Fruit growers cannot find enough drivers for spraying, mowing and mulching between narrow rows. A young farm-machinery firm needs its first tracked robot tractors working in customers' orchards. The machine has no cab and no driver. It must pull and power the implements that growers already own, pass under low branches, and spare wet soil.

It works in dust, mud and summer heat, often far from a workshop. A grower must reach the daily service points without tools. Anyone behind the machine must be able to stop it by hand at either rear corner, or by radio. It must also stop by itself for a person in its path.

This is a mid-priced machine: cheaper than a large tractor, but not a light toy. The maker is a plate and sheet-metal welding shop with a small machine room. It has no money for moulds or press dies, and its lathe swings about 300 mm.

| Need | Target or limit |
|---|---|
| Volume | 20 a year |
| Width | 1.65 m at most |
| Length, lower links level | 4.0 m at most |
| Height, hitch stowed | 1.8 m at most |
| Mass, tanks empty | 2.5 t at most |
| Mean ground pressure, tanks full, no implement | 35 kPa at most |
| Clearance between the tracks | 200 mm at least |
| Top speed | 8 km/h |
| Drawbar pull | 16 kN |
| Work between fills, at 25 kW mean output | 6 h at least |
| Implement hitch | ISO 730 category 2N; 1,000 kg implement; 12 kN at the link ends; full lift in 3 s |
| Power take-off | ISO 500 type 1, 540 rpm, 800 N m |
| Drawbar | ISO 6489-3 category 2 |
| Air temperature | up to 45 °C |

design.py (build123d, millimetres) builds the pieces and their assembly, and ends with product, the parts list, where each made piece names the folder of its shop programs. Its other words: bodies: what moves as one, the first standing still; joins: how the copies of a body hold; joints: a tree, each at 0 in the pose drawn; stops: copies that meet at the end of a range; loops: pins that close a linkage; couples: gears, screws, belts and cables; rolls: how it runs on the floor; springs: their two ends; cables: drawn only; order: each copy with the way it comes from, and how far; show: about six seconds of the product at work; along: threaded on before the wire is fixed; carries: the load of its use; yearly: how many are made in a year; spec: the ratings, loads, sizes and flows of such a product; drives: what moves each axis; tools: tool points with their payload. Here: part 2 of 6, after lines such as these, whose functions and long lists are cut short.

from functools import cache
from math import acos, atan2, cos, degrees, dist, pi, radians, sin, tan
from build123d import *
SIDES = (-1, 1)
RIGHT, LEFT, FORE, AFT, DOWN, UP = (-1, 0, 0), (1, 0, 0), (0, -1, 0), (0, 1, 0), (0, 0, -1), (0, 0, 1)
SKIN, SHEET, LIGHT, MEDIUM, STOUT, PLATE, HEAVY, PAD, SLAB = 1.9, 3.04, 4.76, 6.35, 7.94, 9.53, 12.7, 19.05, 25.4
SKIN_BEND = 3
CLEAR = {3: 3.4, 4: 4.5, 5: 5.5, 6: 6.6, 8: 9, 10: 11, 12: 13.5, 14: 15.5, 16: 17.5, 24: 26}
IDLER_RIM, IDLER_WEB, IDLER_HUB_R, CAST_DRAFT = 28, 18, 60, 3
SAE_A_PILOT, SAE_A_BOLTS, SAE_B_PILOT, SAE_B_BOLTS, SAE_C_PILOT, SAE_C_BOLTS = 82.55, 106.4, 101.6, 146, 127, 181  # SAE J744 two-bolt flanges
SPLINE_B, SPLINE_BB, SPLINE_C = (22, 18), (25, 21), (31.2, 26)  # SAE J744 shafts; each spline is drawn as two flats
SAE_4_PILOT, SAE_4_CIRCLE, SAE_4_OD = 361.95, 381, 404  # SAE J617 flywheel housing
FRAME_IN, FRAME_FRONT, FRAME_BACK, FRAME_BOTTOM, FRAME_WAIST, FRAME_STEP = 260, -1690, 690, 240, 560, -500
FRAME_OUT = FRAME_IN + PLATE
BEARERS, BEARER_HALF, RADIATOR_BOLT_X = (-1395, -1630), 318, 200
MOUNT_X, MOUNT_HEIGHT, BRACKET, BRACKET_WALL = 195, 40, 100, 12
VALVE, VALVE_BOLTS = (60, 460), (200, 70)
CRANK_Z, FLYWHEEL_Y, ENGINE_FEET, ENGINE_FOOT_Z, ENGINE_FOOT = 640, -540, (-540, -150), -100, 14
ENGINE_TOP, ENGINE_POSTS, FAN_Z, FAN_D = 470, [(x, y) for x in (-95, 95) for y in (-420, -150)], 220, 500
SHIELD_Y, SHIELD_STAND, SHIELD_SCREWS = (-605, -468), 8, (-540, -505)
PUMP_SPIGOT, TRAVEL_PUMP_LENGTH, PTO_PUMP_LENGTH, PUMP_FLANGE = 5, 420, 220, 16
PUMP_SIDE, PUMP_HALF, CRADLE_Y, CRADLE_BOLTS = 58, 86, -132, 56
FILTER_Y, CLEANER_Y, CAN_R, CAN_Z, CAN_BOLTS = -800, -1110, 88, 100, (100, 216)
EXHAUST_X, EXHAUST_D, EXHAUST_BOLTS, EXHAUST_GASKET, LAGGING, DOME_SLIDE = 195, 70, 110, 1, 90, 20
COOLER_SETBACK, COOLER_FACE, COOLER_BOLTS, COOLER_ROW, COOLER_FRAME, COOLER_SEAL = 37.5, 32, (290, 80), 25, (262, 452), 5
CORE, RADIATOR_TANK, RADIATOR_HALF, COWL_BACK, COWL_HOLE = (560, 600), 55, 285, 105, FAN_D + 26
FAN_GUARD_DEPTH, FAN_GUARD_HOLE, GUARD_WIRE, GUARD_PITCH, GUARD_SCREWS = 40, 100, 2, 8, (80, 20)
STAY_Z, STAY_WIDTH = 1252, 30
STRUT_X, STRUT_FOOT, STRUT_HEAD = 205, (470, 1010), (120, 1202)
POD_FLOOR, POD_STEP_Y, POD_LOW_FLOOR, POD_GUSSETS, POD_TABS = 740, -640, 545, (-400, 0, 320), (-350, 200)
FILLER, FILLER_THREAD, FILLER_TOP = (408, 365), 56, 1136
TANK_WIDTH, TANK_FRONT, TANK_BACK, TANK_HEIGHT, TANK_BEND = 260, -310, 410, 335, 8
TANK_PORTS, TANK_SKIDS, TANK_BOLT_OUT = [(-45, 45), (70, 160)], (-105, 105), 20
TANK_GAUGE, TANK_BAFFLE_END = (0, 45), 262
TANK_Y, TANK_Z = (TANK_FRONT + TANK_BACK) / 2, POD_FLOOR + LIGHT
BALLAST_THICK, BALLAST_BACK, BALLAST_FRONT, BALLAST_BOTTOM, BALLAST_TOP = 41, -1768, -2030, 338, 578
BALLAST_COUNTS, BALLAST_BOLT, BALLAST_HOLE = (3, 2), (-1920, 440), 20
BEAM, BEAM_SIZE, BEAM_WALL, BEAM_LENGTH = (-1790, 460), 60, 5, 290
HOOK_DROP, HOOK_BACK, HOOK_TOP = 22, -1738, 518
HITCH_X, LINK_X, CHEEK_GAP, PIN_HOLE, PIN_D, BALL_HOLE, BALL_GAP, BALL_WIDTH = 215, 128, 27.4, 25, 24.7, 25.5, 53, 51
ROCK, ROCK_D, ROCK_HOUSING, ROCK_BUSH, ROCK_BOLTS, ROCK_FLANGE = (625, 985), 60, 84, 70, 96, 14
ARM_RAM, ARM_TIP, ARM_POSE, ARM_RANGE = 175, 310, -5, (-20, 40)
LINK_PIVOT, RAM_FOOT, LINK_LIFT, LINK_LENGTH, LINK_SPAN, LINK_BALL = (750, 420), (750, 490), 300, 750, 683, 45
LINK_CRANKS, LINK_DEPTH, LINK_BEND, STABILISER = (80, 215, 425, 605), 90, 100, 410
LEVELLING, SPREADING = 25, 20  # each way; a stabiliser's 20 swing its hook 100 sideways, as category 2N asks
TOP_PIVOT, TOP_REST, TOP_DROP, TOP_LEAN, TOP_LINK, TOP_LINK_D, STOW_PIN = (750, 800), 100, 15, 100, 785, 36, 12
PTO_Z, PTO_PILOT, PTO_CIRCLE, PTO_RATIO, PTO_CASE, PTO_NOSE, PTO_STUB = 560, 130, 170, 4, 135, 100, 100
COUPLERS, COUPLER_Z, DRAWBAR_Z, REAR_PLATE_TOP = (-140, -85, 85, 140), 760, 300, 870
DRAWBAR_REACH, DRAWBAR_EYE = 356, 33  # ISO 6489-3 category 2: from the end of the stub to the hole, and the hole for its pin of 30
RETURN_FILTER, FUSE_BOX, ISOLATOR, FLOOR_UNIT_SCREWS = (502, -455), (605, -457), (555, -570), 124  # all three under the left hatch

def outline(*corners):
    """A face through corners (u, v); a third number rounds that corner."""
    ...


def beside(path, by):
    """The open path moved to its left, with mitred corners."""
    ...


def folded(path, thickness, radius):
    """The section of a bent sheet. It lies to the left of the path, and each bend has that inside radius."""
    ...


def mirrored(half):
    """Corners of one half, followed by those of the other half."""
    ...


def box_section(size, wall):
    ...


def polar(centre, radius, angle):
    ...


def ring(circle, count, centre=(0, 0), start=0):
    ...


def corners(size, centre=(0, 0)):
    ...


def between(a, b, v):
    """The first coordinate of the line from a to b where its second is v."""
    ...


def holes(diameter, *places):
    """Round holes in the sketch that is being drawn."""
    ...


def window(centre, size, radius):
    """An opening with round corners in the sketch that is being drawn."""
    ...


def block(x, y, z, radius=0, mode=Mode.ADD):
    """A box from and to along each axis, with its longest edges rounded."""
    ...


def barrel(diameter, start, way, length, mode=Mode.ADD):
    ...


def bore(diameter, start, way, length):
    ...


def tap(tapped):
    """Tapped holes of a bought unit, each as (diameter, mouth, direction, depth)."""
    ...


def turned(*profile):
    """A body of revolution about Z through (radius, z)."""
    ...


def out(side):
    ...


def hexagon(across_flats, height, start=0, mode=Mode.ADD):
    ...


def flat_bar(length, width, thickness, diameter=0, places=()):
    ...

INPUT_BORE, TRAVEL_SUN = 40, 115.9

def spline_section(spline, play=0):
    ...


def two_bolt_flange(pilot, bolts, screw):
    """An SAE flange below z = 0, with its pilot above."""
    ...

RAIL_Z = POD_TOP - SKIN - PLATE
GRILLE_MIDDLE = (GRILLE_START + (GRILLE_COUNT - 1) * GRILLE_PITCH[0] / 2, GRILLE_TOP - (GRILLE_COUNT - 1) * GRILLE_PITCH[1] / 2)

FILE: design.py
@cache
def make_pod_gusset():
    with BuildPart() as part:
        extrude(outline((0, 0), (0, -125), (20, -125), (315, -18), (315, 0)), MEDIUM / 2, both=True)
    return part.part


@cache
def make_strut_lug():
    with BuildPart() as part:
        with BuildSketch():
            add(outline((-35, RAIL_Z - STRUT_FOOT[1]), (-18, -16, 14), (18, -16, 14), (35, RAIL_Z - STRUT_FOOT[1])))
            holes(8.3, (0, 0))
        extrude(amount=LIGHT / 2, both=True)
    return part.part


@cache
def make_ballast_arm():
    reach = FRAME_FRONT - BEAM[0] - BEAM_SIZE / 2
    with BuildPart() as part:
        extrude(outline((0, -BEAM_SIZE / 2 + 5), (reach, -45), (reach, 75), (0, BEAM_SIZE / 2 - 5)), HEAVY / 2, both=True)
    return part.part


@cache
def make_ballast_beam():
    with BuildPart() as part:
        extrude(box_section(BEAM_SIZE, BEAM_WALL), BEAM_LENGTH / 2, both=True)
    return part.part


@cache
def make_ballast_web():
    """Stands between the weights, and takes their through bolt."""
    root, (y, z) = BEAM[0] - BEAM_SIZE / 2, BALLAST_BOLT
    with BuildPart() as part:
        with BuildSketch():
            add(outline((root, BEAM[1] + 20), (y - 30, z + 30, 20), (y - 30, z - 30, 20), (y + 40, z - 30), (root, BEAM[1] - 20)))
            holes(CLEAR[16], BALLAST_BOLT)
        extrude(amount=PAD / 2, both=True)
    return part.part


@cache
def make_ballast_casting():
    """A suitcase weight with a hand slot. It hangs on the beam by its hook, and its heel holds it level."""
    heel, lip, top = BEAM[0] - BEAM_SIZE / 2, BEAM[0] + BEAM_SIZE / 2 + 0.25, BEAM[1] + BEAM_SIZE / 2
    low = top - BEAM_SIZE - HOOK_DROP - 4
    hook = [(heel, low, 6), (heel, BEAM[1] - 8, 20), (heel - 8, top, 6), (lip, top, 6), (lip, top - HOOK_DROP, 6), (HOOK_BACK, top - HOOK_DROP, 8), (HOOK_BACK, HOOK_TOP, 14), (BALLAST_BACK, HOOK_TOP, 8)]
    with BuildPart() as part:
        with BuildSketch():
            add(outline((BALLAST_BACK, BALLAST_BOTTOM, 14), (BALLAST_BACK, low, 8), *hook, (BALLAST_BACK, BALLAST_TOP, 16), (BALLAST_FRONT, BALLAST_TOP, 12),
                        (BALLAST_FRONT, BALLAST_BOTTOM + 25, 14), (BALLAST_FRONT + 25, BALLAST_BOTTOM, 14)))
            with Locations((BALLAST_FRONT + 125, BALLAST_TOP - 45)):
                SlotOverall(115, 34, mode=Mode.SUBTRACT)
        extrude(amount=BALLAST_THICK / 2, both=True, taper=CAST_DRAFT)
        fillet([edge for face in part.faces().filter_by(Plane.XY) for edge in face.edges()], 3)
    return part.part


@cache
def make_ballast_weight():
    with BuildPart() as part:
        add(make_ballast_casting())
        with Locations(BALLAST_BOLT):
            Cylinder(BALLAST_HOLE / 2, BALLAST_THICK, mode=Mode.SUBTRACT)
    return part.part


# ---- Engine, pumps, cooling and tanks. The engine is drawn from the middle of its flywheel housing's face

FLYWHEEL_DEPTH, FLYWHEEL_PILOT, COUPLING_CIRCLE, COUPLING_SCREWS, COUPLING_LENGTH = 53.8, 314.3, 295.3, 8, 56  # SAE J620 flywheel 10
FAN_FACE, FAN_CIRCLE, OIL_FILLER = -720, 60, (172, -390)
TURBO, TURBO_OUT, TURBO_IN, CHARGE_AIR, COOLANT_OUT, COOLANT_IN = (-185, 390), -290, -490, (230, 338), (190, 444), (-205, 8)
MANIFOLD, MANIFOLD_D = (-150, 318), 50
SHIELD_X = MANIFOLD[0] - MANIFOLD_D / 2 - SHIELD_STAND
ENGINE_TAPS = ([(10, (x, 0, z), FORE, 24) for x, z in ring(SAE_4_CIRCLE, 12, start=15)] + [(10, (x, -FLYWHEEL_DEPTH, z), FORE, 20) for x, z in ring(COUPLING_CIRCLE, COUPLING_SCREWS)]
               + [(10, (*p, ENGINE_TOP), DOWN, 24) for p in ENGINE_POSTS] + [(8, (x, FAN_FACE, z), AFT, 20) for x, z in ring(FAN_CIRCLE, 4, (0, FAN_Z), 45)]
               + [(8, (SHIELD_X, y, MANIFOLD[1]), LEFT, 14) for y in SHIELD_SCREWS])


@cache
def make_engine():
    with BuildPart() as part:
        barrel(SAE_4_OD, (0, 0, 0), FORE, 110)
        bore(SAE_4_PILOT, (0, 0, 0), FORE, 90)
        barrel(345, (0, 8 - FLYWHEEL_DEPTH, 0), FORE, 50)  # flywheel
        bore(FLYWHEEL_PILOT, (0, -FLYWHEEL_DEPTH, 0), AFT, 8)
        block((-135, 135), (-620, -110), (-90, 270), 18)  # crankcase
        block((-115, 115), (-570, -170), (-210, -70), 25)  # sump
        block((-125, 125), (-600, -115), (260, 370), 10)  # head
        block((-72, 72), (-585, -130), (350, 445), 22)  # rocker cover
        block((-120, 120), (-650, -600), (-70, 300), 15)  # timing case
        for y in (-530, -420, -310, -200):
            block((-143, 143), (y - 8, y + 8), (-70, 250))  # ribs
            barrel(42, (-120, y, MANIFOLD[1]), RIGHT, 35)  # exhaust ports
        barrel(MANIFOLD_D, (MANIFOLD[0], -555, MANIFOLD[1]), AFT, 380)  # exhaust manifold
        for y in SHIELD_SCREWS:
            barrel(18, (SHIELD_X, y, MANIFOLD[1]), LEFT, 20)
        for diameter, y, length in ((115, TURBO_OUT, 60), (60, -345, 70), (125, -410, 55), (50, TURBO_IN + 30, 30)):
            barrel(diameter, (TURBO[0], y, TURBO[1]), FORE, length)  # turbine, bearing housing, compressor and its inlet
        block((120, 150), (-560, -170), (285, 350), 8)  # inlet manifold
        barrel(48, (-CHARGE_AIR[0], -437, CHARGE_AIR[1]), FORE, 50)  # charge air out and in
        block((140, CHARGE_AIR[0] + 25), (-520, -470), (CHARGE_AIR[1] - 25, CHARGE_AIR[1] + 25), 15)
        block((90, COOLANT_OUT[0] + 25), (-600, -555), (355, COOLANT_OUT[1] + 20), 10)  # thermostat
        block((COOLANT_IN[0] - 20, -110), (-630, -590), (COOLANT_IN[1] - 20, COOLANT_IN[1] + 20), 10)
        barrel(124, (190, -690, 160), AFT, 125)  # alternator
        barrel(85, (-170, -340, 20), AFT, 135)  # starter
        barrel(50, (-172, -320, 80), AFT, 100)
        barrel(92, (-178, -450, 60), UP, 130)  # oil filter
        block((130, 165), (-515, -430), (20, 220), 6)  # engine controller
        barrel(150, (0, -650, 0), FORE, 45)  # crank pulley
        barrel(120, (0, -650, FAN_Z), FORE, 45)  # water pump pulley
        barrel(84, (0, -695, FAN_Z), FORE, -FAN_FACE - 695)
        for x, y in ENGINE_POSTS:
            barrel(28, (x, y, 360), UP, ENGINE_TOP - 360)
        for y in ENGINE_FEET:
            block((-MOUNT_X - 35, MOUNT_X + 35), (y - 35, y + 35), (ENGINE_FOOT_Z, ENGINE_FOOT_Z + ENGINE_FOOT))
            for side in SIDES:
                bore(CLEAR[12], (side * MOUNT_X, y, ENGINE_FOOT_Z), UP, ENGINE_FOOT)
        barrel(30, (*OIL_FILLER, 40), UP, ENGINE_TOP - 60)  # oil filler with dipstick
        barrel(44, (*OIL_FILLER, ENGINE_TOP - 20), UP, 20)
        barrel(36, (*OIL_FILLER, 50), RIGHT, 45)
        tap(ENGINE_TAPS)
    return part.part


@cache
def make_heat_shield():
    """Stands off the front of the exhaust manifold, and keeps its glow from the air cleaner and the charge air hose."""
    top = MANIFOLD[1] + MANIFOLD_D / 2 + SHIELD_STAND
    with BuildPart() as part:
        extrude(Plane.XZ.offset(-SHIELD_Y[1]) * folded([(SHIELD_X, 2 * MANIFOLD[1] - top), (SHIELD_X, top), (-127, top)], SKIN, SKIN_BEND), SHIELD_Y[1] - SHIELD_Y[0], dir=FORE)
        for y in SHIELD_SCREWS:
            bore(CLEAR[8], (SHIELD_X, y, MANIFOLD[1]), RIGHT, SKIN)
    return part.part


MOUNT_TAPS = [(12, (0, 0, MOUNT_HEIGHT), DOWN, 22)]


@cache
def make_rubber_mount():
    with BuildPart() as part:
        turned((0, -BRACKET_WALL), (6, -BRACKET_WALL), (6, 0), (35, 0), (35, 4), (30, MOUNT_HEIGHT / 2), (35, MOUNT_HEIGHT - 4), (35, MOUNT_HEIGHT), (0, MOUNT_HEIGHT))
        tap(MOUNT_TAPS)
    return part.part


@cache
def make_fan():
    """It draws cool air in at the frame's windows, past battery and control box, and blows it through the radiator and out under the nose."""
    with BuildPart() as part:
        turned((0, 0), (70, 0), (70, 45), (62, 45), (62, 5), (0, 5))
        for k in range(7):
            add(Rot(0, 0, 360 * k / 7) * Pos(142, 0, 24) * Rot(28, 0, 0) * Solid.make_box(FAN_D / 2 - 68, 70, 3, Plane((-84, -35, -1.5))).translate((8, 0, 0)))
        for p in ring(FAN_CIRCLE, 4, start=45):
            bore(CLEAR[8], (*p, 0), UP, 5)
    return part.part


RADIATOR_Z, RADIATOR_FACE, RADIATOR_FOOT = FRAME_WAIST + PLATE, 45, 12  # its feet hold it 4 over the nose's tabs
COWL_Y, COWL_MIDDLE, RADIATOR_FRONT = BEARERS[0] + COWL_BACK, CRANK_Z + FAN_Z - RADIATOR_Z, BEARERS[0] - RADIATOR_FACE
RADIATOR_TAPS = ([tapped for x, _ in mirrored([(RADIATOR_BOLT_X, 0)]) for tapped in ((10, (x, 0, 0), UP, 22), (8, (x, -RADIATOR_FACE, STAY_Z - RADIATOR_Z), AFT, 20))]
                 + [(6, (side * RADIATOR_HALF, COWL_BACK - GUARD_SCREWS[1], COWL_MIDDLE + way * GUARD_SCREWS[0]), out(-side), 14) for side in SIDES for way in SIDES])


@cache
def make_radiator():
    """Oil, coolant and charge air in one face, with the fan's cowl behind them. With the dome off, the chaff screen lifts straight out of the cowl by its grip."""
    across, top = (-RADIATOR_HALF, RADIATOR_HALF), RADIATOR_TANK + CORE[1]
    with BuildPart() as part:
        block(across, (-RADIATOR_FACE, RADIATOR_FACE), (RADIATOR_FOOT, RADIATOR_TANK + 5), 10)
        block(across, (-RADIATOR_FACE, RADIATOR_FACE), (top - 5, top + RADIATOR_TANK - 5), 10)
        block((-CORE[0] / 2, CORE[0] / 2), (-38, RADIATOR_FACE), (RADIATOR_TANK, top))
        add([Solid.make_box(6, 6, CORE[1] - 5, Plane((x - 3, -42, RADIATOR_TANK + 3))) for x in range(-250, 251, 25)])
        block(across, (RADIATOR_FACE, COWL_BACK), (20, top + 5))
        bore(COWL_HOLE, (0, RADIATOR_FACE + 1, COWL_MIDDLE), AFT, COWL_BACK)
        block((-250, -70), (-35, 35), (top + 45, top + 115), 12)  # header tank
        barrel(52, (-200, 0, top + 115), UP, 22)
        block((60, 240), (50, 58), (top, top + 60), 3)  # grip
        for side in SIDES:
            barrel(50, (side * RADIATOR_BOLT_X, 0, 0), UP, RADIATOR_FOOT + 2)
        tap(RADIATOR_TAPS)
    return part.part


@cache
def make_fan_guard():
    """One half of it, from the back of the cowl along Z. Its rings are 6 apart, too close for a finger; their round wire is drawn square."""
    rim, (reach, back) = COWL_HOLE / 2 + 3, GUARD_SCREWS
    with BuildPart() as part:
        with BuildSketch(Plane.XY.offset(FAN_GUARD_DEPTH - GUARD_WIRE)):
            for radius in range(int(rim), FAN_GUARD_HOLE // 2 - 1, -GUARD_PITCH):
                Circle(radius + GUARD_WIRE)
                holes(2 * radius, (0, 0))
            with PolarLocations((rim + FAN_GUARD_HOLE / 2) / 2 + 1, 8):
                Rectangle(rim - FAN_GUARD_HOLE / 2, 8)
        extrude(amount=GUARD_WIRE)
        with BuildSketch():
            with Locations((RADIATOR_HALF + GUARD_WIRE, 0)):
                Rectangle(50, 2 * reach + 30, align=(Align.MAX, Align.CENTER))
            holes(2 * rim, (0, 0))
        extrude(amount=GUARD_WIRE)
        turned((rim, 0), (rim + GUARD_WIRE, 0), (rim + GUARD_WIRE, FAN_GUARD_DEPTH), (rim, FAN_GUARD_DEPTH))
        block((RADIATOR_HALF, RADIATOR_HALF + GUARD_WIRE), (-reach - 15, reach + 15), (-back - 12, 0))
        for way in SIDES:
            bore(CLEAR[6], (RADIATOR_HALF, way * reach, -back), LEFT, GUARD_WIRE)
        split(bisect_by=Plane.YZ.offset(0.5))
    return part.part


@cache
def make_radiator_stay():
    """From the front bearer to the radiator's top tank."""
    foot, face = BEARERS[1], RADIATOR_FRONT - SHEET
    with BuildPart() as part:
        extrude(Plane.YZ * folded([(foot - 18, RADIATOR_Z), (foot + 35, RADIATOR_Z), (face, STAY_Z - 35), (face, STAY_Z + 16)], LIGHT, 6), STAY_WIDTH / 2, both=True)
        bore(CLEAR[10] + 1, (0, foot, RADIATOR_Z), UP, LIGHT)
        bore(CLEAR[8] + 1, (0, face, STAY_Z), FORE, LIGHT)
    return part.part


@cache
def make_coupling():
    rim = FLYWHEEL_PILOT / 2 - 0.05
    with BuildPart() as part:
        turned((0, 0), (rim, 0), (rim, 8), (120, 8), (110, 30), (45, 30), (45, COUPLING_LENGTH), (0, COUPLING_LENGTH))
        extrude(spline_section(SPLINE_C, 0.05), COUPLING_LENGTH, mode=Mode.SUBTRACT)
        for p in ring(COUPLING_CIRCLE, COUPLING_SCREWS):
            bore(CLEAR[10], (*p, 0), UP, 8)
    return part.part


PUMP_PLATE, SAE_4_SPIGOT, VENT, VENTS = SLAB - PUMP_SPIGOT, SAE_4_PILOT - 0.1, 6.5, ring(310, 6, start=30)


@cache
def make_pump_plate():
    """SAE 4 flywheel housing to SAE C pump. The spigot points up; six small holes vent the housing."""
    with BuildPart() as part:
        turned((SAE_C_PILOT / 2, -PUMP_PLATE), (SAE_4_OD / 2, -PUMP_PLATE), (SAE_4_OD / 2, 0), (SAE_4_SPIGOT / 2, 0), (SAE_4_SPIGOT / 2, PUMP_SPIGOT), (SAE_C_PILOT / 2, PUMP_SPIGOT))
        with PolarLocations(SAE_4_CIRCLE / 2, 12, 15):
            Hole(CLEAR[10] / 2)
        with PolarLocations(SAE_C_BOLTS / 2, 2):
            Hole(16 / 2)
        with Locations(*VENTS):
            Hole(VENT / 2)
    return part.part


def through_drive(length, bolts, screw):
    return [(screw, (0, side * bolts / 2, -length), UP, 24) for side in SIDES]


TRAVEL_PUMP_TAPS = through_drive(TRAVEL_PUMP_LENGTH, SAE_B_BOLTS, 12) + [(10, (x, -PUMP_HALF, FLYWHEEL_Y + PUMP_PLATE - CRADLE_Y), AFT, 20) for x, _ in ring(CRADLE_BOLTS, 2)]
PTO_PUMP_TAPS = through_drive(PTO_PUMP_LENGTH, SAE_A_BOLTS, 10)


def piston_pump(length, sections, next_pilot, next_spline):
    """Swash-plate sections in a row, each with its control on top; the next pump sits on the through drive."""
    barrel(112, (0, 0, -PUMP_FLANGE), DOWN, length - PUMP_FLANGE)
    for k in range(sections):
        end = -length * (k + 1) / sections
        block((-PUMP_SIDE, PUMP_SIDE), (-PUMP_HALF, PUMP_HALF), (end, end + length / sections - 40), 14)
        block((-30, 30), (80, 122), (end + 45, end + 125), 6)
        barrel(36, (-52, 104, end + 85), LEFT, 104)
    bore(next_pilot, (0, 0, -length), UP, 10)
    extrude(Plane.XY.offset(-length) * spline_section(next_spline, 0.05).rotate(Axis.Z, 90), 48, mode=Mode.SUBTRACT)


@cache
def make_travel_pump():
    with BuildPart() as part:
        two_bolt_flange(SAE_C_PILOT, SAE_C_BOLTS, 16)
        extrude(spline_section(SPLINE_C), 56)
        piston_pump(TRAVEL_PUMP_LENGTH, 2, SAE_B_PILOT, SPLINE_BB)
        tap(TRAVEL_PUMP_TAPS)
    return part.part


@cache
def make_pto_pump():
    with BuildPart() as part:
        two_bolt_flange(SAE_B_PILOT, SAE_B_BOLTS, 12)
        extrude(spline_section(SPLINE_BB), 46)
        piston_pump(PTO_PUMP_LENGTH, 1, SAE_A_PILOT, SPLINE_B)
        tap(PTO_PUMP_TAPS)
    return part.part


CRADLE_Z = CRANK_Z - PUMP_HALF - HEAVY


@cache
def make_pump_cradle():
    """Carries the pumps' tail on a third pair of rubber mounts."""
    with BuildPart() as part:
        with BuildSketch():
            RectangleRounded(2 * MOUNT_X + 36, 60, 10)
            holes(CLEAR[12] + 1.5, *mirrored([(MOUNT_X, 0)]))
            holes(CLEAR[10], *ring(CRADLE_BOLTS, 2))
        extrude(amount=HEAVY / 2, both=True)
    return part.part


@cache
def make_gear_pump():
    with BuildPart() as part:
        two_bolt_flange(SAE_A_PILOT, SAE_A_BOLTS, 10)
        extrude(spline_section(SPLINE_B), 32)
        block((-41, 41), (-50, 50), (-115, -PUMP_FLANGE), 18)
    return part.part


WALL_UNIT_TAPS = [(10, (*p, 0), UP, 22) for p in corners(VALVE_BOLTS)]


@cache
def make_valve_block():
    """Lift with its load-holding valve, two sections for the couplers, and brake release with speed shift, which has its own inlet for charge oil."""
    with BuildPart() as part:
        block((-120, 120), (-50, 50), (0, 70), 4)
        for x in (-84, -28, 28, 84):
            barrel(38, (x, 0, 70), UP, 28)
        tap(WALL_UNIT_TAPS)
    return part.part


@cache
def make_charge_filter():
    with BuildPart() as part:
        block((-120, 120), (-50, 50), (0, 24), 4)
        block((60, 120), (-45, 45), (20, 100), 8)
        barrel(78, (60, 0, 60), RIGHT, 170)
        tap(WALL_UNIT_TAPS)
    return part.part


SHELF_Z = CRANK_Z + ENGINE_TOP
CAN_HOLES = [p for y in (FILTER_Y, CLEANER_Y) for p in corners(CAN_BOLTS, (0, y))]


@cache
def make_engine_shelf():
    with BuildPart() as part:
        with BuildSketch():
            add(outline(*mirrored([(85, CLEANER_Y - 130, 15), (125, CLEANER_Y + 100, 40), (125, FILTER_Y + 135, 15)])))
            holes(CLEAR[10], *[(x, FLYWHEEL_Y + y) for x, y in ENGINE_POSTS])
            holes(8, *CAN_HOLES)
        extrude(amount=STOUT / 2, both=True)
    return part.part


def can(start, end):
    """A can across the engine, in two bands on a saddle foot."""
    barrel(2 * CAN_R, (start, 0, CAN_Z), LEFT, end - start)
    block((-70, 70), (-125, 125), (0, 4))
    for x in (-60, 40):
        barrel(2 * CAN_R + 5, (x, 0, CAN_Z), LEFT, 20)
        block((x, x + 20), (-55, 55), (0, 45))
    for p in corners(CAN_BOLTS):
        bore(CLEAR[8], (*p, 0), UP, 4)


def turbo_elbow(reach, top):
    """From that height over a can's foot down to the turbocharger, whose flange lies so far behind the can's middle."""
    x, z = TURBO[0], TURBO[1] - ENGINE_TOP - STOUT
    barrel(50, (x, 0, z), UP, top - z)
    barrel(50, (x, 0, z), (0, reach, 0), abs(reach))
    with Locations((x, 0, z)):
        Sphere(26)


EXHAUST_Z = SHELF_Z + STOUT + CAN_Z
FILTER_TAPS = [(8, (EXHAUST_X, side * EXHAUST_BOLTS / 2, CAN_Z), RIGHT, 18) for side in SIDES]


def exhaust_oval():
    return outline(*mirrored([(16, -EXHAUST_BOLTS / 2 - 14, 10), (EXHAUST_D / 2 + 20, 0, 50), (16, EXHAUST_BOLTS / 2 + 14, 10)]))


@cache
def make_particulate_filter():
    with BuildPart() as part:
        can(-212, 150)
        add(Solid.make_cone(CAN_R - 8, EXHAUST_D / 2 + 4, 25, Plane((150, 0, CAN_Z), z_dir=LEFT)))
        extrude(Plane((EXHAUST_X, 0, CAN_Z), x_dir=UP, z_dir=LEFT) * exhaust_oval(), -22)
        turbo_elbow(FLYWHEEL_Y + TURBO_OUT + 0.2 - FILTER_Y, CAN_Z)
        bore(EXHAUST_D - 4, (EXHAUST_X, 0, CAN_Z), RIGHT, 60)
        tap(FILTER_TAPS)
    return part.part


@cache
def make_air_cleaner():
    with BuildPart() as part:
        can(-212, 190)
        barrel(2 * CAN_R + 8, (150, 0, CAN_Z), LEFT, 45)
        barrel(52, (TURBO[0], 0, 0), UP, CAN_Z)
        barrel(60, (110, 0, CAN_Z), FORE, 125)
    return part.part


@cache
def make_cleaner_elbow():
    """Of aluminium, so that the cleaner's plastic begins 135 over the manifold, and behind its heat shield."""
    with BuildPart() as part:
        turbo_elbow(FLYWHEEL_Y + TURBO_IN - 0.2 - CLEANER_Y, 0)
    return part.part


EXHAUST_WALL, EXHAUST_RUN, EXHAUST_BEND, EXHAUST_TURN, EXHAUST_TAIL = 2, 105, 210, 20, 100


@cache
def make_exhaust_pipe():
    """Leaves the dome on the left, and blows out and up, high over the grass."""
    with BuildPart() as part:
        with BuildLine(Plane.XZ):
            Line((0, 0), (0, EXHAUST_RUN))
            JernArc((0, EXHAUST_RUN), (0, 1), EXHAUST_BEND, -EXHAUST_TURN)
            knee = polar((EXHAUST_BEND, EXHAUST_RUN), EXHAUST_BEND, 180 - EXHAUST_TURN)
            Line(knee, polar(knee, EXHAUST_TAIL, 90 - EXHAUST_TURN))
        with BuildSketch():
            Circle(EXHAUST_D / 2)
            holes(EXHAUST_D - 2 * EXHAUST_WALL, (0, 0))
        sweep()
    return part.part


def exhaust_plate(hole, thickness):
    with BuildPart() as part:
        with BuildSketch():
            add(exhaust_oval())
            holes(hole, (0, 0))
            holes(CLEAR[8], *ring(EXHAUST_BOLTS, 2, start=90))
        extrude(amount=thickness / 2, both=True)
    return part.part


@cache
def make_exhaust_flange():
    return exhaust_plate(EXHAUST_D + 0.4, STOUT)


@cache
def make_exhaust_gasket():
    return exhaust_plate(EXHAUST_D - 2, EXHAUST_GASKET)


COOLER_MIDDLE = GRILLE_MIDDLE[1] - POD_LOW_FLOOR


@cache
def make_oil_cooler():
    """Its frame faces the grille on -Y. The electric fan behind it draws inward, where the engine's fan blows outward."""
    half, top, back = COOLER_FRAME[0] / 2, COOLER_MIDDLE + COOLER_FRAME[1] / 2, COOLER_ROW + COOLER_BOLTS[1] / 2 + 12
    with BuildPart() as part:
        block((-half - 26, half + 26), (5 - COOLER_FACE, back), (0, 5))
        block((-half, half), (-COOLER_FACE, COOLER_FACE), (0, top))
        block((12 - half, half - 12), (-COOLER_FACE, -26), (2 * COOLER_MIDDLE - top + 14, top - 14), mode=Mode.SUBTRACT)
        add([Solid.make_box(2 * half - 20, 5, 5, Plane((10 - half, -30, z))) for z in range(66, 450, 24)])
        barrel(235, (0, 30, COOLER_MIDDLE), AFT, 30)
        barrel(95, (0, 55, COOLER_MIDDLE), AFT, 35)
        for side in SIDES:
            extrude(Plane.YZ.offset(side * (half - 2)) * outline((0, 0), (back, 0), (COOLER_FACE, 300), (0, 300)), 2, both=True)
        for p in corners(COOLER_BOLTS, (0, COOLER_ROW)):
            bore(CLEAR[6], (*p, 0), UP, 5)
    return part.part


@cache
def make_cooler_seal():
    """Closed-cell foam, drawn free; the shoulder squeezes it by a good quarter, so that the fan draws through the grille alone."""
    with BuildPart() as part:
        with BuildSketch():
            RectangleRounded(*COOLER_FRAME, 5)
            window((0, 0), (COOLER_FRAME[0] - 24, COOLER_FRAME[1] - 28), 5)
        extrude(amount=COOLER_SEAL / 2, both=True)
    return part.part


TANK_INSET, NECK_SPIGOT, BOSS_SPIGOT, BOSS_THREAD = 8, 52, 46, 36


@cache
def make_tank_tub():
    """Top, one side and floor in one."""
    half, top = TANK_WIDTH / 2, TANK_HEIGHT + SHEET
    with BuildPart() as part:
        extrude(Plane.XZ * folded([(half, top), (-half, top), (-half, 0), (half, 0)], SHEET, TANK_BEND), (TANK_BACK - TANK_FRONT) / 2, both=True)
        bore(NECK_SPIGOT + 0.4, (0, FILLER[1] - TANK_Y, top), DOWN, SHEET)
        bore(BOSS_SPIGOT + 0.4, (0, FILLER[1] - TANK_Y, 0), UP, SHEET)
    return part.part


def tank_wall(*places):
    half = TANK_WIDTH / 2 - SHEET
    with BuildPart() as part:
        with BuildSketch():
            add(outline((half - 3, SHEET), (half - 3, TANK_HEIGHT), (-half, TANK_HEIGHT, TANK_BEND + 0.3), (-half, SHEET, TANK_BEND + 0.3)))
            holes(BOSS_SPIGOT + 0.4, *places)
        extrude(amount=SHEET / 2, both=True)
    return part.part


@cache
def make_tank_front():
    return tank_wall(*TANK_PORTS)


@cache
def make_tank_back():
    return tank_wall(TANK_GAUGE)


TANK_BAFFLE = TANK_BAFFLE_END - (TANK_FRONT + TANK_INSET + SHEET)


@cache
def make_tank_baffle():
    """Stands lengthwise between return and suction, so that the oil goes round the tank and sheds its air."""
    return flat_bar(TANK_BAFFLE, TANK_HEIGHT - SHEET, SHEET)


@cache
def make_tank_side():
    return flat_bar(TANK_BACK - TANK_FRONT, TANK_HEIGHT - SHEET, SHEET)


@cache
def make_tank_skid():
    reach = (TANK_BACK - TANK_FRONT) / 2 + TANK_BOLT_OUT
    return flat_bar(30, 2 * reach + 30, LIGHT, CLEAR[6] + 0.4, [(0, -reach), (0, reach)])


NECK_Z = TANK_Z + TANK_HEIGHT + SHEET
NECK_HEIGHT, NECK_THREAD, NECK_RELIEF = round(FILLER_TOP - NECK_Z), 14, 4
NECK_PROFILE = [(22, -SHEET), (NECK_SPIGOT / 2, -SHEET), (NECK_SPIGOT / 2, 0), (30, 0), (30, NECK_HEIGHT - NECK_THREAD - NECK_RELIEF), (FILLER_THREAD / 2 - 1.5, NECK_HEIGHT - NECK_THREAD - NECK_RELIEF),
                (FILLER_THREAD / 2 - 1.5, NECK_HEIGHT - NECK_THREAD), (FILLER_THREAD / 2, NECK_HEIGHT - NECK_THREAD), (FILLER_THREAD / 2, NECK_HEIGHT - 1.5), (FILLER_THREAD / 2 - 1.5, NECK_HEIGHT), (22, NECK_HEIGHT)]
BOSS_PROFILE = [(BOSS_THREAD / 2, -SHEET), (BOSS_SPIGOT / 2, -SHEET), (BOSS_SPIGOT / 2, 0), (28, 0), (28, 17), (27, 18), (BOSS_THREAD / 2, 18)]


@cache
def make_filler_neck():
    with BuildPart() as part:
        turned(*NECK_PROFILE)
    return part.part


@cache
def make_filler_cap():
    with BuildPart() as part:
        turned((0, 0), (FILLER_THREAD / 2, 0), (FILLER_THREAD / 2, -12), (36, -12), (36, -16), (44, -16), (44, 6, 6), (0, 8))
        with PolarLocations(47, 10):
            Cylinder(6, 40, mode=Mode.SUBTRACT)
    return part.part


@cache
def make_tank_boss():
    with BuildPart() as part:
        turned(*BOSS_PROFILE)
    return part.part


@cache
def make_hose_stem(barb, passage):
    with BuildPart() as part:
        hexagon(46, 10)
        barrel(BOSS_THREAD, (0, 0, 0), DOWN, 16)
        barrel(barb, (0, 0, 10), UP, 20)
        Hole(passage / 2)
    return part.part


ELBOW_RISE, ELBOW_REACH, ELBOW_BARB, ELBOW_PASSAGE, STRAINER = 55, 50, 33, 28, 150


@cache
def make_suction_elbow():
    """Its barb points along X. The strainer's gauze is drawn as an open tube."""
    with BuildPart() as part:
        hexagon(46, 10)
        barrel(BOSS_THREAD - 4, (0, 0, -16), DOWN, STRAINER)
        barrel(BOSS_THREAD, (0, 0, -16), UP, ELBOW_RISE + 36)
        barrel(ELBOW_BARB, (0, 0, ELBOW_RISE), LEFT, ELBOW_REACH)
        bore(ELBOW_PASSAGE, (0, 0, -16 - STRAINER), UP, STRAINER + ELBOW_RISE + 32)
        bore(ELBOW_PASSAGE - 1, (0, 0, ELBOW_RISE), LEFT, ELBOW_REACH)
    return part.part


@cache
def make_tank_plug(gauge=0):
    """The drain plug, or with a housing so long the gauge."""
    with BuildPart() as part:
        hexagon(46, 10)
        barrel(BOSS_THREAD, (0, 0, 0), DOWN, 16)
        if gauge:
            barrel(34, (0, 0, 10), UP, gauge)
    return part.part


def floor_foot():
    block((-74, 74), (-22, 22), (0, 4))
    for p in ring(FLOOR_UNIT_SCREWS, 2):
        bore(CLEAR[6], (*p, 0), UP, 4)


@cache
def make_fuel_filter():
    with BuildPart() as part:
        floor_foot()
        barrel(84, (0, 0, 0), UP, 170)
        barrel(94, (0, 0, 150), UP, 40)
        barrel(36, (0, 0, 190), UP, 20)
    return part.part


@cache
def make_fuel_pump():
    with BuildPart() as part:
        floor_foot()
        block((-25, 25), (-22, 22), (0, 20))
        barrel(50, (-45, 0, 38), LEFT, 90)
    return part.part


RETURN_HEAD, RETURN_TOP = 45, 225


@cache
def make_return_filter():
    """Coolers and valve block enter its head; the element lifts straight out through the open hatch."""
    with BuildPart() as part:
        floor_foot()
        barrel(2 * RETURN_HEAD - 6, (0, 0, 0), UP, RETURN_TOP + 15)
        block((-RETURN_HEAD, RETURN_HEAD), (-RETURN_HEAD, RETURN_HEAD), (RETURN_TOP - 100, RETURN_TOP), 8)
        hexagon(32, 12, RETURN_TOP + 15)
    return part.part


@cache
def make_horn():
    with BuildPart() as part:
        floor_foot()
        block((-38, 38), (-22, 22), (0, 62), 6)
        bore(44, (0, -22, 34), AFT, 8)
    return part.part


# ---- Hitch and power take-off

ARM_RAM_PIN, ARM_TIP_PIN = polar(ROCK, ARM_RAM, ARM_POSE), polar(ROCK, ARM_TIP, ARM_POSE)
LINK_LIFT_PIN = polar(LINK_PIVOT, LINK_LIFT, 0)
LIFT_ROD = dist(ARM_TIP_PIN, LINK_LIFT_PIN)
RAM_SHUT, RAM_OPEN = (dist(RAM_FOOT, polar(ROCK, ARM_RAM, angle)) for angle in ARM_RANGE)
RAM_NOW = dist(RAM_FOOT, ARM_RAM_PIN)
CHEEK_X, BALL_CHEEK_X, PIN_GRIP, BALL_PIN_GRIP = (CHEEK_GAP + HEAVY) / 2, (BALL_GAP + HEAVY) / 2, CHEEK_GAP + 2 * HEAVY, BALL_GAP + 2 * HEAVY
LINK_END_X, STABILISER_X, BALL_EYE, HOOK_EYE, HOOK_SEAT, HOOK_LATCH = (LINK_SPAN + LINK_BALL) / 2, FRAME_OUT + SLAB / 2, 38, 75, 56.4, 11.5
LINK_PATH = [(along, x - LINK_X) for along, x in zip((BALL_EYE, *LINK_CRANKS, LINK_LENGTH - HOOK_EYE), (LINK_X, LINK_X, HITCH_X, HITCH_X, LINK_END_X, LINK_END_X))]
DRAWBAR_HOLE = round(PTO_NOSE + PTO_STUB - HEAVY + DRAWBAR_REACH)

BALL_PIN_D, STOW_HOLE = BALL_HOLE - 0.3, STOW_PIN + 0.2
TOP_REST_PIN, TOP_LEAN_PIN = (polar(polar(TOP_PIVOT, TOP_REST, angle), (TOP_LINK_D + BALL_PIN_D) / 2, angle + 90 * way) for angle, way in ((-TOP_DROP, -1), (TOP_LEAN, 1)))
STOW_AT = polar(polar(TOP_PIVOT, TOP_REST, TOP_LEAN), (TOP_LINK_D + STOW_PIN) / 2 + 1, TOP_LEAN - 90)


def bearing_to(a, b):
    return degrees(atan2(b[1] - a[1], b[0] - a[0]))


ROCK_HALF, BUSH_COLLAR, ARM_BORE = round(FRAME_OUT + ROCK_FLANGE - 4), 4, ROCK_D + 0.2
ROCK_REACH = round(FRAME_OUT - HITCH_X - SLAB / 2 - 0.8)
MAGNET_POCKET, MAGNET_PLUG = (16, 8), (15.8, 9)


@cache
def make_rockshaft():
    """The pocket takes the magnet's aluminium plug, which keeps the steel away from its poles. The arms meet the bushes' collars with the sensor still clear."""
    diameter, depth = MAGNET_POCKET
    with BuildPart() as part:
        Cylinder(ROCK_D / 2, 2 * ROCK_HALF)
        bore(diameter, (0, 0, ROCK_HALF), DOWN, depth)
        add(Solid.make_cone(diameter / 2, 0, 0.3 * diameter, Plane((0, 0, ROCK_HALF - depth), z_dir=DOWN)), mode=Mode.SUBTRACT)
    return part.part


@cache
def make_lift_arm():
    with BuildPart() as part:
        with BuildSketch():
            add(outline((-52, -54, 48), (40, -50, 200), (ARM_TIP + 30, -27, 26), (ARM_TIP + 30, 27, 26), (40, 50, 200), (-52, 54, 48)))
            holes(ARM_BORE, (0, 0))
            holes(PIN_HOLE, (ARM_RAM, 0), (ARM_TIP, 0))
        extrude(amount=SLAB / 2, both=True)
    return part.part


SENSOR_SCREWS, BUSH_PRESS, ROCK_RIM = ring(96, 2), 0.09, 82
# The nipple stands on the spigot, inside the frame, and feeds the middle of the journal
GREASE_Z, GREASE_WAY, NIPPLE_THREAD, NIPPLE_TAP = round((ROCK_HALF - FRAME_OUT - ROCK_REACH) / 2), 5, 6, (ROCK_HOUSING - ROCK_BUSH) / 2 + 1
NIPPLE_SEAT = (0, ROCK_HOUSING / 2, GREASE_Z)
ROCK_BEARING_PROFILE = [(ROCK_BUSH / 2 + 0.5, BUSH_COLLAR - ROCK_REACH), (ROCK_HOUSING / 2 - 1, BUSH_COLLAR - ROCK_REACH), (ROCK_HOUSING / 2, BUSH_COLLAR + 1 - ROCK_REACH), (ROCK_HOUSING / 2, 0), (ROCK_RIM, 0), (ROCK_RIM, ROCK_FLANGE - 1),
                        (ROCK_RIM - 1, ROCK_FLANGE), (ROCK_BUSH / 2, ROCK_FLANGE), (ROCK_BUSH / 2, BUSH_COLLAR + 0.5 - ROCK_REACH)]
ROCK_BUSH_PROFILE = [(ROCK_D / 2 + 0.1, -ROCK_REACH), (40, -ROCK_REACH), (40, BUSH_COLLAR - ROCK_REACH), ((ROCK_BUSH + BUSH_PRESS) / 2, BUSH_COLLAR - ROCK_REACH), ((ROCK_BUSH + BUSH_PRESS) / 2, ROCK_FLANGE - 2),
                     (ROCK_BUSH / 2 - 0.5, ROCK_FLANGE - 1), (ROCK_D / 2 + 0.1, ROCK_FLANGE - 1)]


@cache
def make_rock_bearing():
    with BuildPart() as part:
        turned(*ROCK_BEARING_PROFILE)
        for p in corners((ROCK_BOLTS, ROCK_BOLTS)):
            bore(CLEAR[10], (*p, 0), UP, ROCK_FLANGE)
        tap([(5, (*p, 0), UP, ROCK_FLANGE) for p in SENSOR_SCREWS])
        tap([(NIPPLE_THREAD, NIPPLE_SEAT, FORE, NIPPLE_TAP)])
    return part.part


@cache
def make_rock_bush():
    """It is pressed in with its hole under the housing's grease way."""
    with BuildPart() as part:
        turned(*ROCK_BUSH_PROFILE)
        bore(GREASE_WAY, (0, 0, GREASE_Z), AFT, ROCK_BUSH)
    return part.part


@cache
def make_grease_nipple():
    with BuildPart() as part:
        hexagon(7, 3)
        turned((0, -5.5), (NIPPLE_THREAD / 2, -5.5), (NIPPLE_THREAD / 2, 0), (2.2, 3), (2.2, 5.5), (3.25, 7), (2, 10), (0, 10))
    return part.part


@cache
def make_angle_sensor():
    with BuildPart() as part:
        with BuildSketch():
            SlotOverall(112, 30)
            holes(CLEAR[5], *SENSOR_SCREWS)
        extrude(amount=4)
        barrel(44, (0, 0, 0), UP, 18)
    return part.part


@cache
def make_hitch_lug():
    """A pair of them stands on the drawbar and takes the ball of a lower link, with room for the link to swing."""
    (y, z), foot = LINK_PIVOT, DRAWBAR_Z + SLAB / 2
    with BuildPart() as part:
        with BuildSketch():
            add(outline((FRAME_BACK, foot), (y + 36, foot), (y + 36, z + 32, 33), (FRAME_BACK, z + 44)))
            holes(BALL_HOLE, LINK_PIVOT)
        extrude(amount=HEAVY / 2, both=True)
    return part.part


@cache
def make_cylinder_lug():
    """Its long heel spreads the cylinder's thrust down the rear plate."""
    y, z = RAM_FOOT
    with BuildPart() as part:
        with BuildSketch():
            add(outline((FRAME_BACK, z - 200), (FRAME_BACK + 20, z - 200, 10), (FRAME_BACK + 36, z - 50, 20), (y + 40, z - 36, 30), (y + 40, z + 38, 35), (FRAME_BACK, z + 38)))
            holes(PIN_HOLE, RAM_FOOT)
        extrude(amount=HEAVY / 2, both=True)
    return part.part


@cache
def make_stabiliser_lug():
    """Its hole lies on the axis of the lower links, so a stabiliser keeps its length as they rise."""
    y, z = LINK_PIVOT
    with BuildPart() as part:
        with BuildSketch():
            add(outline((FRAME_BACK - 70, z - 50, 15), (y + 38, z - 36, 33), (y + 38, z + 36, 33), (FRAME_BACK - 70, z + 50, 15)))
            holes(PIN_HOLE, LINK_PIVOT)
        extrude(amount=SLAB / 2, both=True)
    return part.part


HITCH_BEAM = 60


@cache
def make_hitch_beam():
    """Backs the rear plate where the lower links pull on it."""
    return flat_bar(2 * FRAME_IN, HITCH_BEAM, HEAVY)


@cache
def make_top_link_lug():
    """The top link swings between two pins. Stowed, it leans a little past upright, clear of the opening hood, and the stow pin locks it there."""
    (y, z), (rest_y, rest_z), (lean_y, lean_z), (stow_y, stow_z) = TOP_PIVOT, TOP_REST_PIN, TOP_LEAN_PIN, STOW_AT
    top = REAR_PLATE_TOP + 1
    with BuildPart() as part:
        with BuildSketch():
            add(outline((FRAME_BACK, z - 85), (rest_y + 30, rest_z - 30, 25), (rest_y + 30, rest_z + 28, 25), (y + 40, z + 42, 40), (stow_y + 20, stow_z + 24, 18), (lean_y - 28, stow_z + 24, 22),
                        (lean_y - 28, top, 5), (FRAME_BACK, top)))
            holes(BALL_HOLE, TOP_PIVOT, TOP_REST_PIN, TOP_LEAN_PIN)
            holes(STOW_HOLE, STOW_AT)
        extrude(amount=HEAVY / 2, both=True)
    return part.part


@cache
def make_stow_pin():
    """Its locking balls are not drawn."""
    with BuildPart() as part:
        turned((0, -BALL_PIN_GRIP - 12), (STOW_PIN / 2 - 1, -BALL_PIN_GRIP - 12), (STOW_PIN / 2, -BALL_PIN_GRIP - 9), (STOW_PIN / 2, 0), (10, 0), (10, 16), (16, 20), (16, 25), (5, 25), (5, 30), (0, 30))
    return part.part


@cache
def make_drawbar():
    with BuildPart() as part:
        with BuildSketch():
            add(outline(*mirrored([(176, 0), (176, 105, 20), (66, 280, 200), (45, DRAWBAR_HOLE + 50, 40)])))
            holes(DRAWBAR_EYE, (0, DRAWBAR_HOLE))
        extrude(amount=SLAB / 2, both=True)
    return part.part


GUARD_HALF, GUARD_LENGTH = 118, PTO_NOSE + PTO_STUB + 20


@cache
def make_pto_guard():
    """Its sides are cut back at the root, where the lower links swing past."""
    with BuildPart() as part:
        extrude(folded(mirrored([(GUARD_HALF, -50), (GUARD_HALF, GUARD_HALF)]), SHEET, TANK_BEND), GUARD_LENGTH)
        extrude(Plane.YZ * outline((-51, GUARD_LENGTH + 1), (0, GUARD_LENGTH + 1), (0, GUARD_LENGTH - 105, 20), (-51, GUARD_LENGTH - 175)), 2 * GUARD_HALF, both=True, mode=Mode.SUBTRACT)
    return part.part


def fork(depth, place=Location()):
    """A clevis for a hitch pin along X, open toward +Z and so deep."""
    with BuildPart(mode=Mode.PRIVATE) as clevis:
        extrude(Plane.YZ * outline((-28, 28, 27), (28, 28, 27), (28, -depth - 14), (-28, -depth - 14)), PIN_GRIP / 2, both=True)
        block((-CHEEK_GAP / 2, CHEEK_GAP / 2), (-30, 30), (-depth, 30), mode=Mode.SUBTRACT)
        bore(PIN_HOLE, (-PIN_GRIP, 0, 0), LEFT, 2 * PIN_GRIP)
    add(place * clevis.part)


# Lift rods and stabilisers are turnbuckles with cardan joints, so that the lower links can swing sideways on their balls.
RAM_FORK, TOP_FORK, FOOT_FORK, STABILISER_FORK = 88, 70, 110, 56
CROSS_DROP, CROSS_PIN, CROSS_EYE, CROSS_TONGUE = 38, 20, 44, 20
ROD_SCREW, ROD_LEAD, ROD_NUT, ROD_NUT_LENGTH, ROD_COLLAR = 27, 3, 34, 30, 50
LIFT_CROSS, STABILISER_CROSS = TOP_FORK + CROSS_DROP, STABILISER_FORK + CROSS_DROP
LIFT_SLEEVE, STABILISER_SLEEVE = 290, 157  # from the cross pin to the sleeve's far end


def cross_eye(top, centre, half):
    """An eye for a cross pin along Y, from a flat end at that height."""
    radius, end = CROSS_EYE / 2, centre + (CROSS_EYE / 2 if top < centre else -CROSS_EYE / 2)
    extrude(Plane.XZ * outline(*mirrored([(radius, top), (radius, end, radius - 1)])), half, both=True)


def cross_fork():
    """A clevis for a yoke's cross pin, open toward +Z."""
    cross_eye(-CROSS_DROP, 0, CROSS_EYE / 2)
    block((-CROSS_EYE, CROSS_EYE), (-CROSS_TONGUE / 2 - 0.1, CROSS_TONGUE / 2 + 0.1), (-CROSS_EYE / 2 - 4, CROSS_EYE), mode=Mode.SUBTRACT)
    bore(CROSS_PIN + 0.1, (0, -CROSS_EYE, 0), AFT, 2 * CROSS_EYE)


@cache
def make_yoke(depth):
    """From its hitch pin down Z, with a cross pin under the fork."""
    cross = -depth - CROSS_DROP
    with BuildPart() as part:
        fork(depth)
        cross_eye(-depth - 7, cross, CROSS_TONGUE / 2)
        barrel(CROSS_PIN, (0, -CROSS_EYE / 2, cross), AFT, CROSS_EYE)
    return part.part


@cache
def make_rod_head():
    """From its cross pin down Z. A lift rod's float is drawn locked."""
    with BuildPart() as part:
        cross_fork()
        barrel(ROD_SCREW, (0, 0, -ROD_COLLAR), UP, ROD_COLLAR - CROSS_DROP + 2)
        barrel(ROD_NUT - 0.1, (0, 0, -ROD_COLLAR), DOWN, 12)
    return part.part


def nut_depth(sleeve, travel):
    """From the head's cross pin to the near end of the screw's thread, at mid travel."""
    return sleeve - 9 - travel - ROD_NUT_LENGTH


@cache
def make_rod_sleeve(length, travel):
    """Turns on the head's collar, and sets the rod's length. Its thread is drawn plain."""
    with BuildPart() as part:
        barrel(46, (0, 0, -CROSS_DROP - 2), DOWN, length - CROSS_DROP - 2)
        hexagon(46, 60, -130)
        bore(ROD_NUT, (0, 0, 0.05 - ROD_COLLAR), DOWN, 12.1)
        bore(ROD_NUT, (0, 0, travel - nut_depth(length, travel)), DOWN, 2 * travel + ROD_NUT_LENGTH)
        bore(ROD_SCREW + 0.1, (0, 0, 0), DOWN, length)
    return part.part


def rod_screw(root, end, way):
    barrel(ROD_SCREW, (0, 0, way * root), (0, 0, way), end - root)
    barrel(ROD_NUT - 0.1, (0, 0, way * end), (0, 0, -way), ROD_NUT_LENGTH)


@cache
def make_lift_rod_screw():
    """From its pin up Z. The fork is deep enough to clear the link at full lift with the rod at its shortest."""
    with BuildPart() as part:
        fork(FOOT_FORK, Rot(180, 0, 0))
        rod_screw(FOOT_FORK + 12, LIFT_ROD - LIFT_CROSS - nut_depth(LIFT_SLEEVE, LEVELLING), 1)
    return part.part


@cache
def make_stabiliser_screw():
    """From its cross pin down Z."""
    with BuildPart() as part:
        cross_fork()
        rod_screw(CROSS_DROP - 2, STABILISER - 2 * STABILISER_CROSS - nut_depth(STABILISER_SLEEVE, SPREADING), -1)
    return part.part


@cache
def make_lower_link():
    """Cranked twice, so that ball, lift pin and hook lie nearly in one line and the load does not twist it."""
    with BuildPart() as part:
        extrude(folded(beside(LINK_PATH, -SLAB / 2), SLAB, LINK_BEND - SLAB / 2), LINK_DEPTH / 2, both=True)
        bore(PIN_HOLE, (LINK_LIFT, HITCH_X - LINK_X - SLAB / 2, 0), AFT, SLAB)
    return part.part


@cache
def make_link_lug():
    """Lies level against the link's rear crank, and takes the stabiliser."""
    eye, flank = STABILISER_X - LINK_X, beside(LINK_PATH, SLAB / 2)[3:5]
    low, high = eye - 32, eye + 34
    with BuildPart() as part:
        with BuildSketch():
            add(outline((between(*flank, low), low), (between(*flank, high), high), (STABILISER - 34, high, 30), (STABILISER - 34, low, 30)))
            holes(PIN_HOLE, (STABILISER, eye))
        extrude(amount=SLAB / 2, both=True)
    return part.part


BALL_D, EYE_WIDTH = 50, 20


@cache
def make_ball_end():
    """The eye that is welded to the link, and swings on its ball."""
    with BuildPart() as part:
        with BuildSketch():
            Circle(BALL_EYE - 1)
            add(outline((0, -BALL_EYE + 1), (BALL_EYE, -BALL_EYE - 2), (BALL_EYE, BALL_EYE + 2), (0, BALL_EYE - 1)))
        extrude(amount=EYE_WIDTH / 2, both=True)
        Sphere(BALL_D / 2 + 0.05, mode=Mode.SUBTRACT)
    return part.part


@cache
def make_link_ball():
    with BuildPart() as part:
        Sphere(BALL_D / 2)
        Cylinder(16, BALL_WIDTH)
        Hole(BALL_HOLE / 2)
    return part.part


HOOK_PEG = -44


@cache
def make_hook_end():
    """Lifted from below, it picks up the ball 56 that sits on an implement's category 2 pin."""
    with BuildPart() as part:
        extrude(outline((-HOOK_EYE, -LINK_DEPTH / 2), (0, -58, 80), (58, -50, 45), (50, 32, 10), (0, 32), (0, LINK_DEPTH / 2), (-HOOK_EYE, LINK_DEPTH / 2)), 16, both=True)
        Sphere(HOOK_SEAT / 2, mode=Mode.SUBTRACT)
        bore(HOOK_SEAT, (0, 0, 0), AFT, LINK_DEPTH)
        block((-52 - HOOK_LATCH, -20), (22.9, 37.1), (-7.1, 7.1), mode=Mode.SUBTRACT)
        block((HOOK_PEG - HOOK_LATCH - 4, HOOK_PEG + 4), (30, LINK_DEPTH), (-4.1, 4.1), mode=Mode.SUBTRACT)
    return part.part


@cache
def make_hook_latch():
    """The ball pushes it aside by its ramp, and its spring shuts it over the ball."""
    with BuildPart() as part:
        extrude(outline((-52, 23), (-17, 23), (-17, 24), (-28, 37), (-52, 37)), 7, both=True)
        block((HOOK_PEG - 4, HOOK_PEG + 4), (30, 55), (-4, 4))
        barrel(22, (HOOK_PEG, 54, 0), AFT, 14)
    return part.part


RING_SHAFT, RING_GROOVE, RING_THICK, GROOVE_WIDTH, PIN_HEAD, PIN_TAIL, PIN_END_PLAY = 24, 22.9, 1.2, 1.3, 6, 10, 1.5  # retaining ring DIN 471
SHIM = 1.2  # picked at assembly, to take up what welding leaves of the end play


def pin_profile(diameter, grip):
    """From the tail to the head, without the groove."""
    end = -grip - PIN_TAIL
    return [(RING_SHAFT / 2 - 1.5, end), (RING_SHAFT / 2, end + 2.5), (RING_SHAFT / 2, -grip + 0.5), (diameter / 2, -grip + 2), (diameter / 2, 0), (17, 0), (17, PIN_HEAD - 1), (16, PIN_HEAD)]


def pin_groove(grip):
    return -grip - PIN_END_PLAY - GROOVE_WIDTH, -grip - PIN_END_PLAY


def headed_pin(diameter, grip):
    profile, (low, high) = pin_profile(diameter, grip), pin_groove(grip)
    groove = [(RING_SHAFT / 2, low), (RING_GROOVE / 2, low), (RING_GROOVE / 2, high), (RING_SHAFT / 2, high)]
    with BuildPart() as part:
        turned((0, -grip - PIN_TAIL), *profile[:2], *groove, *profile[2:], (0, PIN_HEAD))
    return part.part


@cache
def make_hitch_pin():
    return headed_pin(PIN_D, PIN_GRIP)


@cache
def make_top_link_pin():
    """It also takes the balls of the lower links, which are of the same size."""
    return headed_pin(BALL_PIN_D, BALL_PIN_GRIP)


@cache
def make_retaining_ring():
    with BuildPart() as part:
        with BuildSketch():
            Circle(RING_GROOVE / 2 + 3.2)
            holes(RING_GROOVE, (0, 0))
            Rectangle(RING_GROOVE, 1, align=(Align.MIN, Align.CENTER), mode=Mode.SUBTRACT)
        extrude(amount=RING_THICK)
    return part.part


RAM_BORE, RAM_ROD, PISTON, RAM_FLOOR, RAM_END, RAM_PORT = 63, 36, 30, 70, 315, (46, 71)


@cache
def make_cylinder_barrel():
    """From its foot pin along Z, with the pin along X. A hose-burst valve sits in its port."""
    with BuildPart() as part:
        extrude(Plane.YZ * outline((-28, -28, 27), (28, -28, 27), (28, 60), (-28, 60)), SLAB / 2, both=True)
        barrel(76, (0, 0, 56), UP, RAM_END - 56)
        barrel(26, (0, -RAM_PORT[0], RAM_PORT[1]), AFT, 12)
        bore(RAM_BORE, (0, 0, RAM_FLOOR), UP, PISTON + RAM_OPEN - RAM_SHUT + 0.2)
        bore(RAM_ROD + 0.1, (0, 0, RAM_FLOOR), UP, RAM_END)
        bore(PIN_HOLE, (-SLAB, 0, 0), LEFT, 2 * SLAB)
    return part.part


@cache
def make_cylinder_rod():
    """From the pin of its clevis down Z."""
    foot = RAM_FLOOR + 0.1 - RAM_SHUT
    with BuildPart() as part:
        fork(RAM_FORK)
        barrel(RAM_ROD, (0, 0, foot), UP, -foot - RAM_FORK - 10)
        barrel(RAM_BORE - 0.1, (0, 0, foot), UP, PISTON)
    return part.part


@cache
def make_top_link():
    """A turnbuckle, set for an upright mast. Its threads and balls are drawn solid."""
    with BuildPart() as part:
        barrel(27, (0, 0, 20), UP, TOP_LINK - 40)
        barrel(TOP_LINK_D, (0, 0, 80), UP, TOP_LINK - 160)
        barrel(12, (-70, 0, TOP_LINK * 0.7), LEFT, 140)
        for z in (0, TOP_LINK):
            barrel(64, (-14, 0, z), LEFT, 28)
            barrel(40, (-BALL_WIDTH / 2, 0, z), LEFT, BALL_WIDTH)
            bore(BALL_HOLE, (-30, 0, z), LEFT, 60)
    return part.part


PTO_TAPS = [(12, (*p, 0), DOWN, 24) for p in ring(PTO_CIRCLE, 6)] + [(12, (side * SAE_B_BOLTS / 2, 0, -PTO_CASE), UP, 24) for side in SIDES]
PTO_SUN = 55


@cache
def make_pto_case():
    sun = 10 - PTO_CASE + PTO_SUN + 0.2
    with BuildPart() as part:
        turned((SAE_B_PILOT / 2, -PTO_CASE), (88, -PTO_CASE), (88, -28), (100, -28), (100, 0), (PTO_PILOT / 2, 0), (PTO_PILOT / 2, HEAVY), (42, HEAVY + 10), (42, PTO_NOSE), (20.05, PTO_NOSE),
               (20.05, -29.9), (50.1, -29.9), (50.1, sun - 0.1), (INPUT_BORE / 2, sun - 0.1), (INPUT_BORE / 2, 10 - PTO_CASE), (SAE_B_PILOT / 2, 10 - PTO_CASE))
        tap(PTO_TAPS)
    return part.part
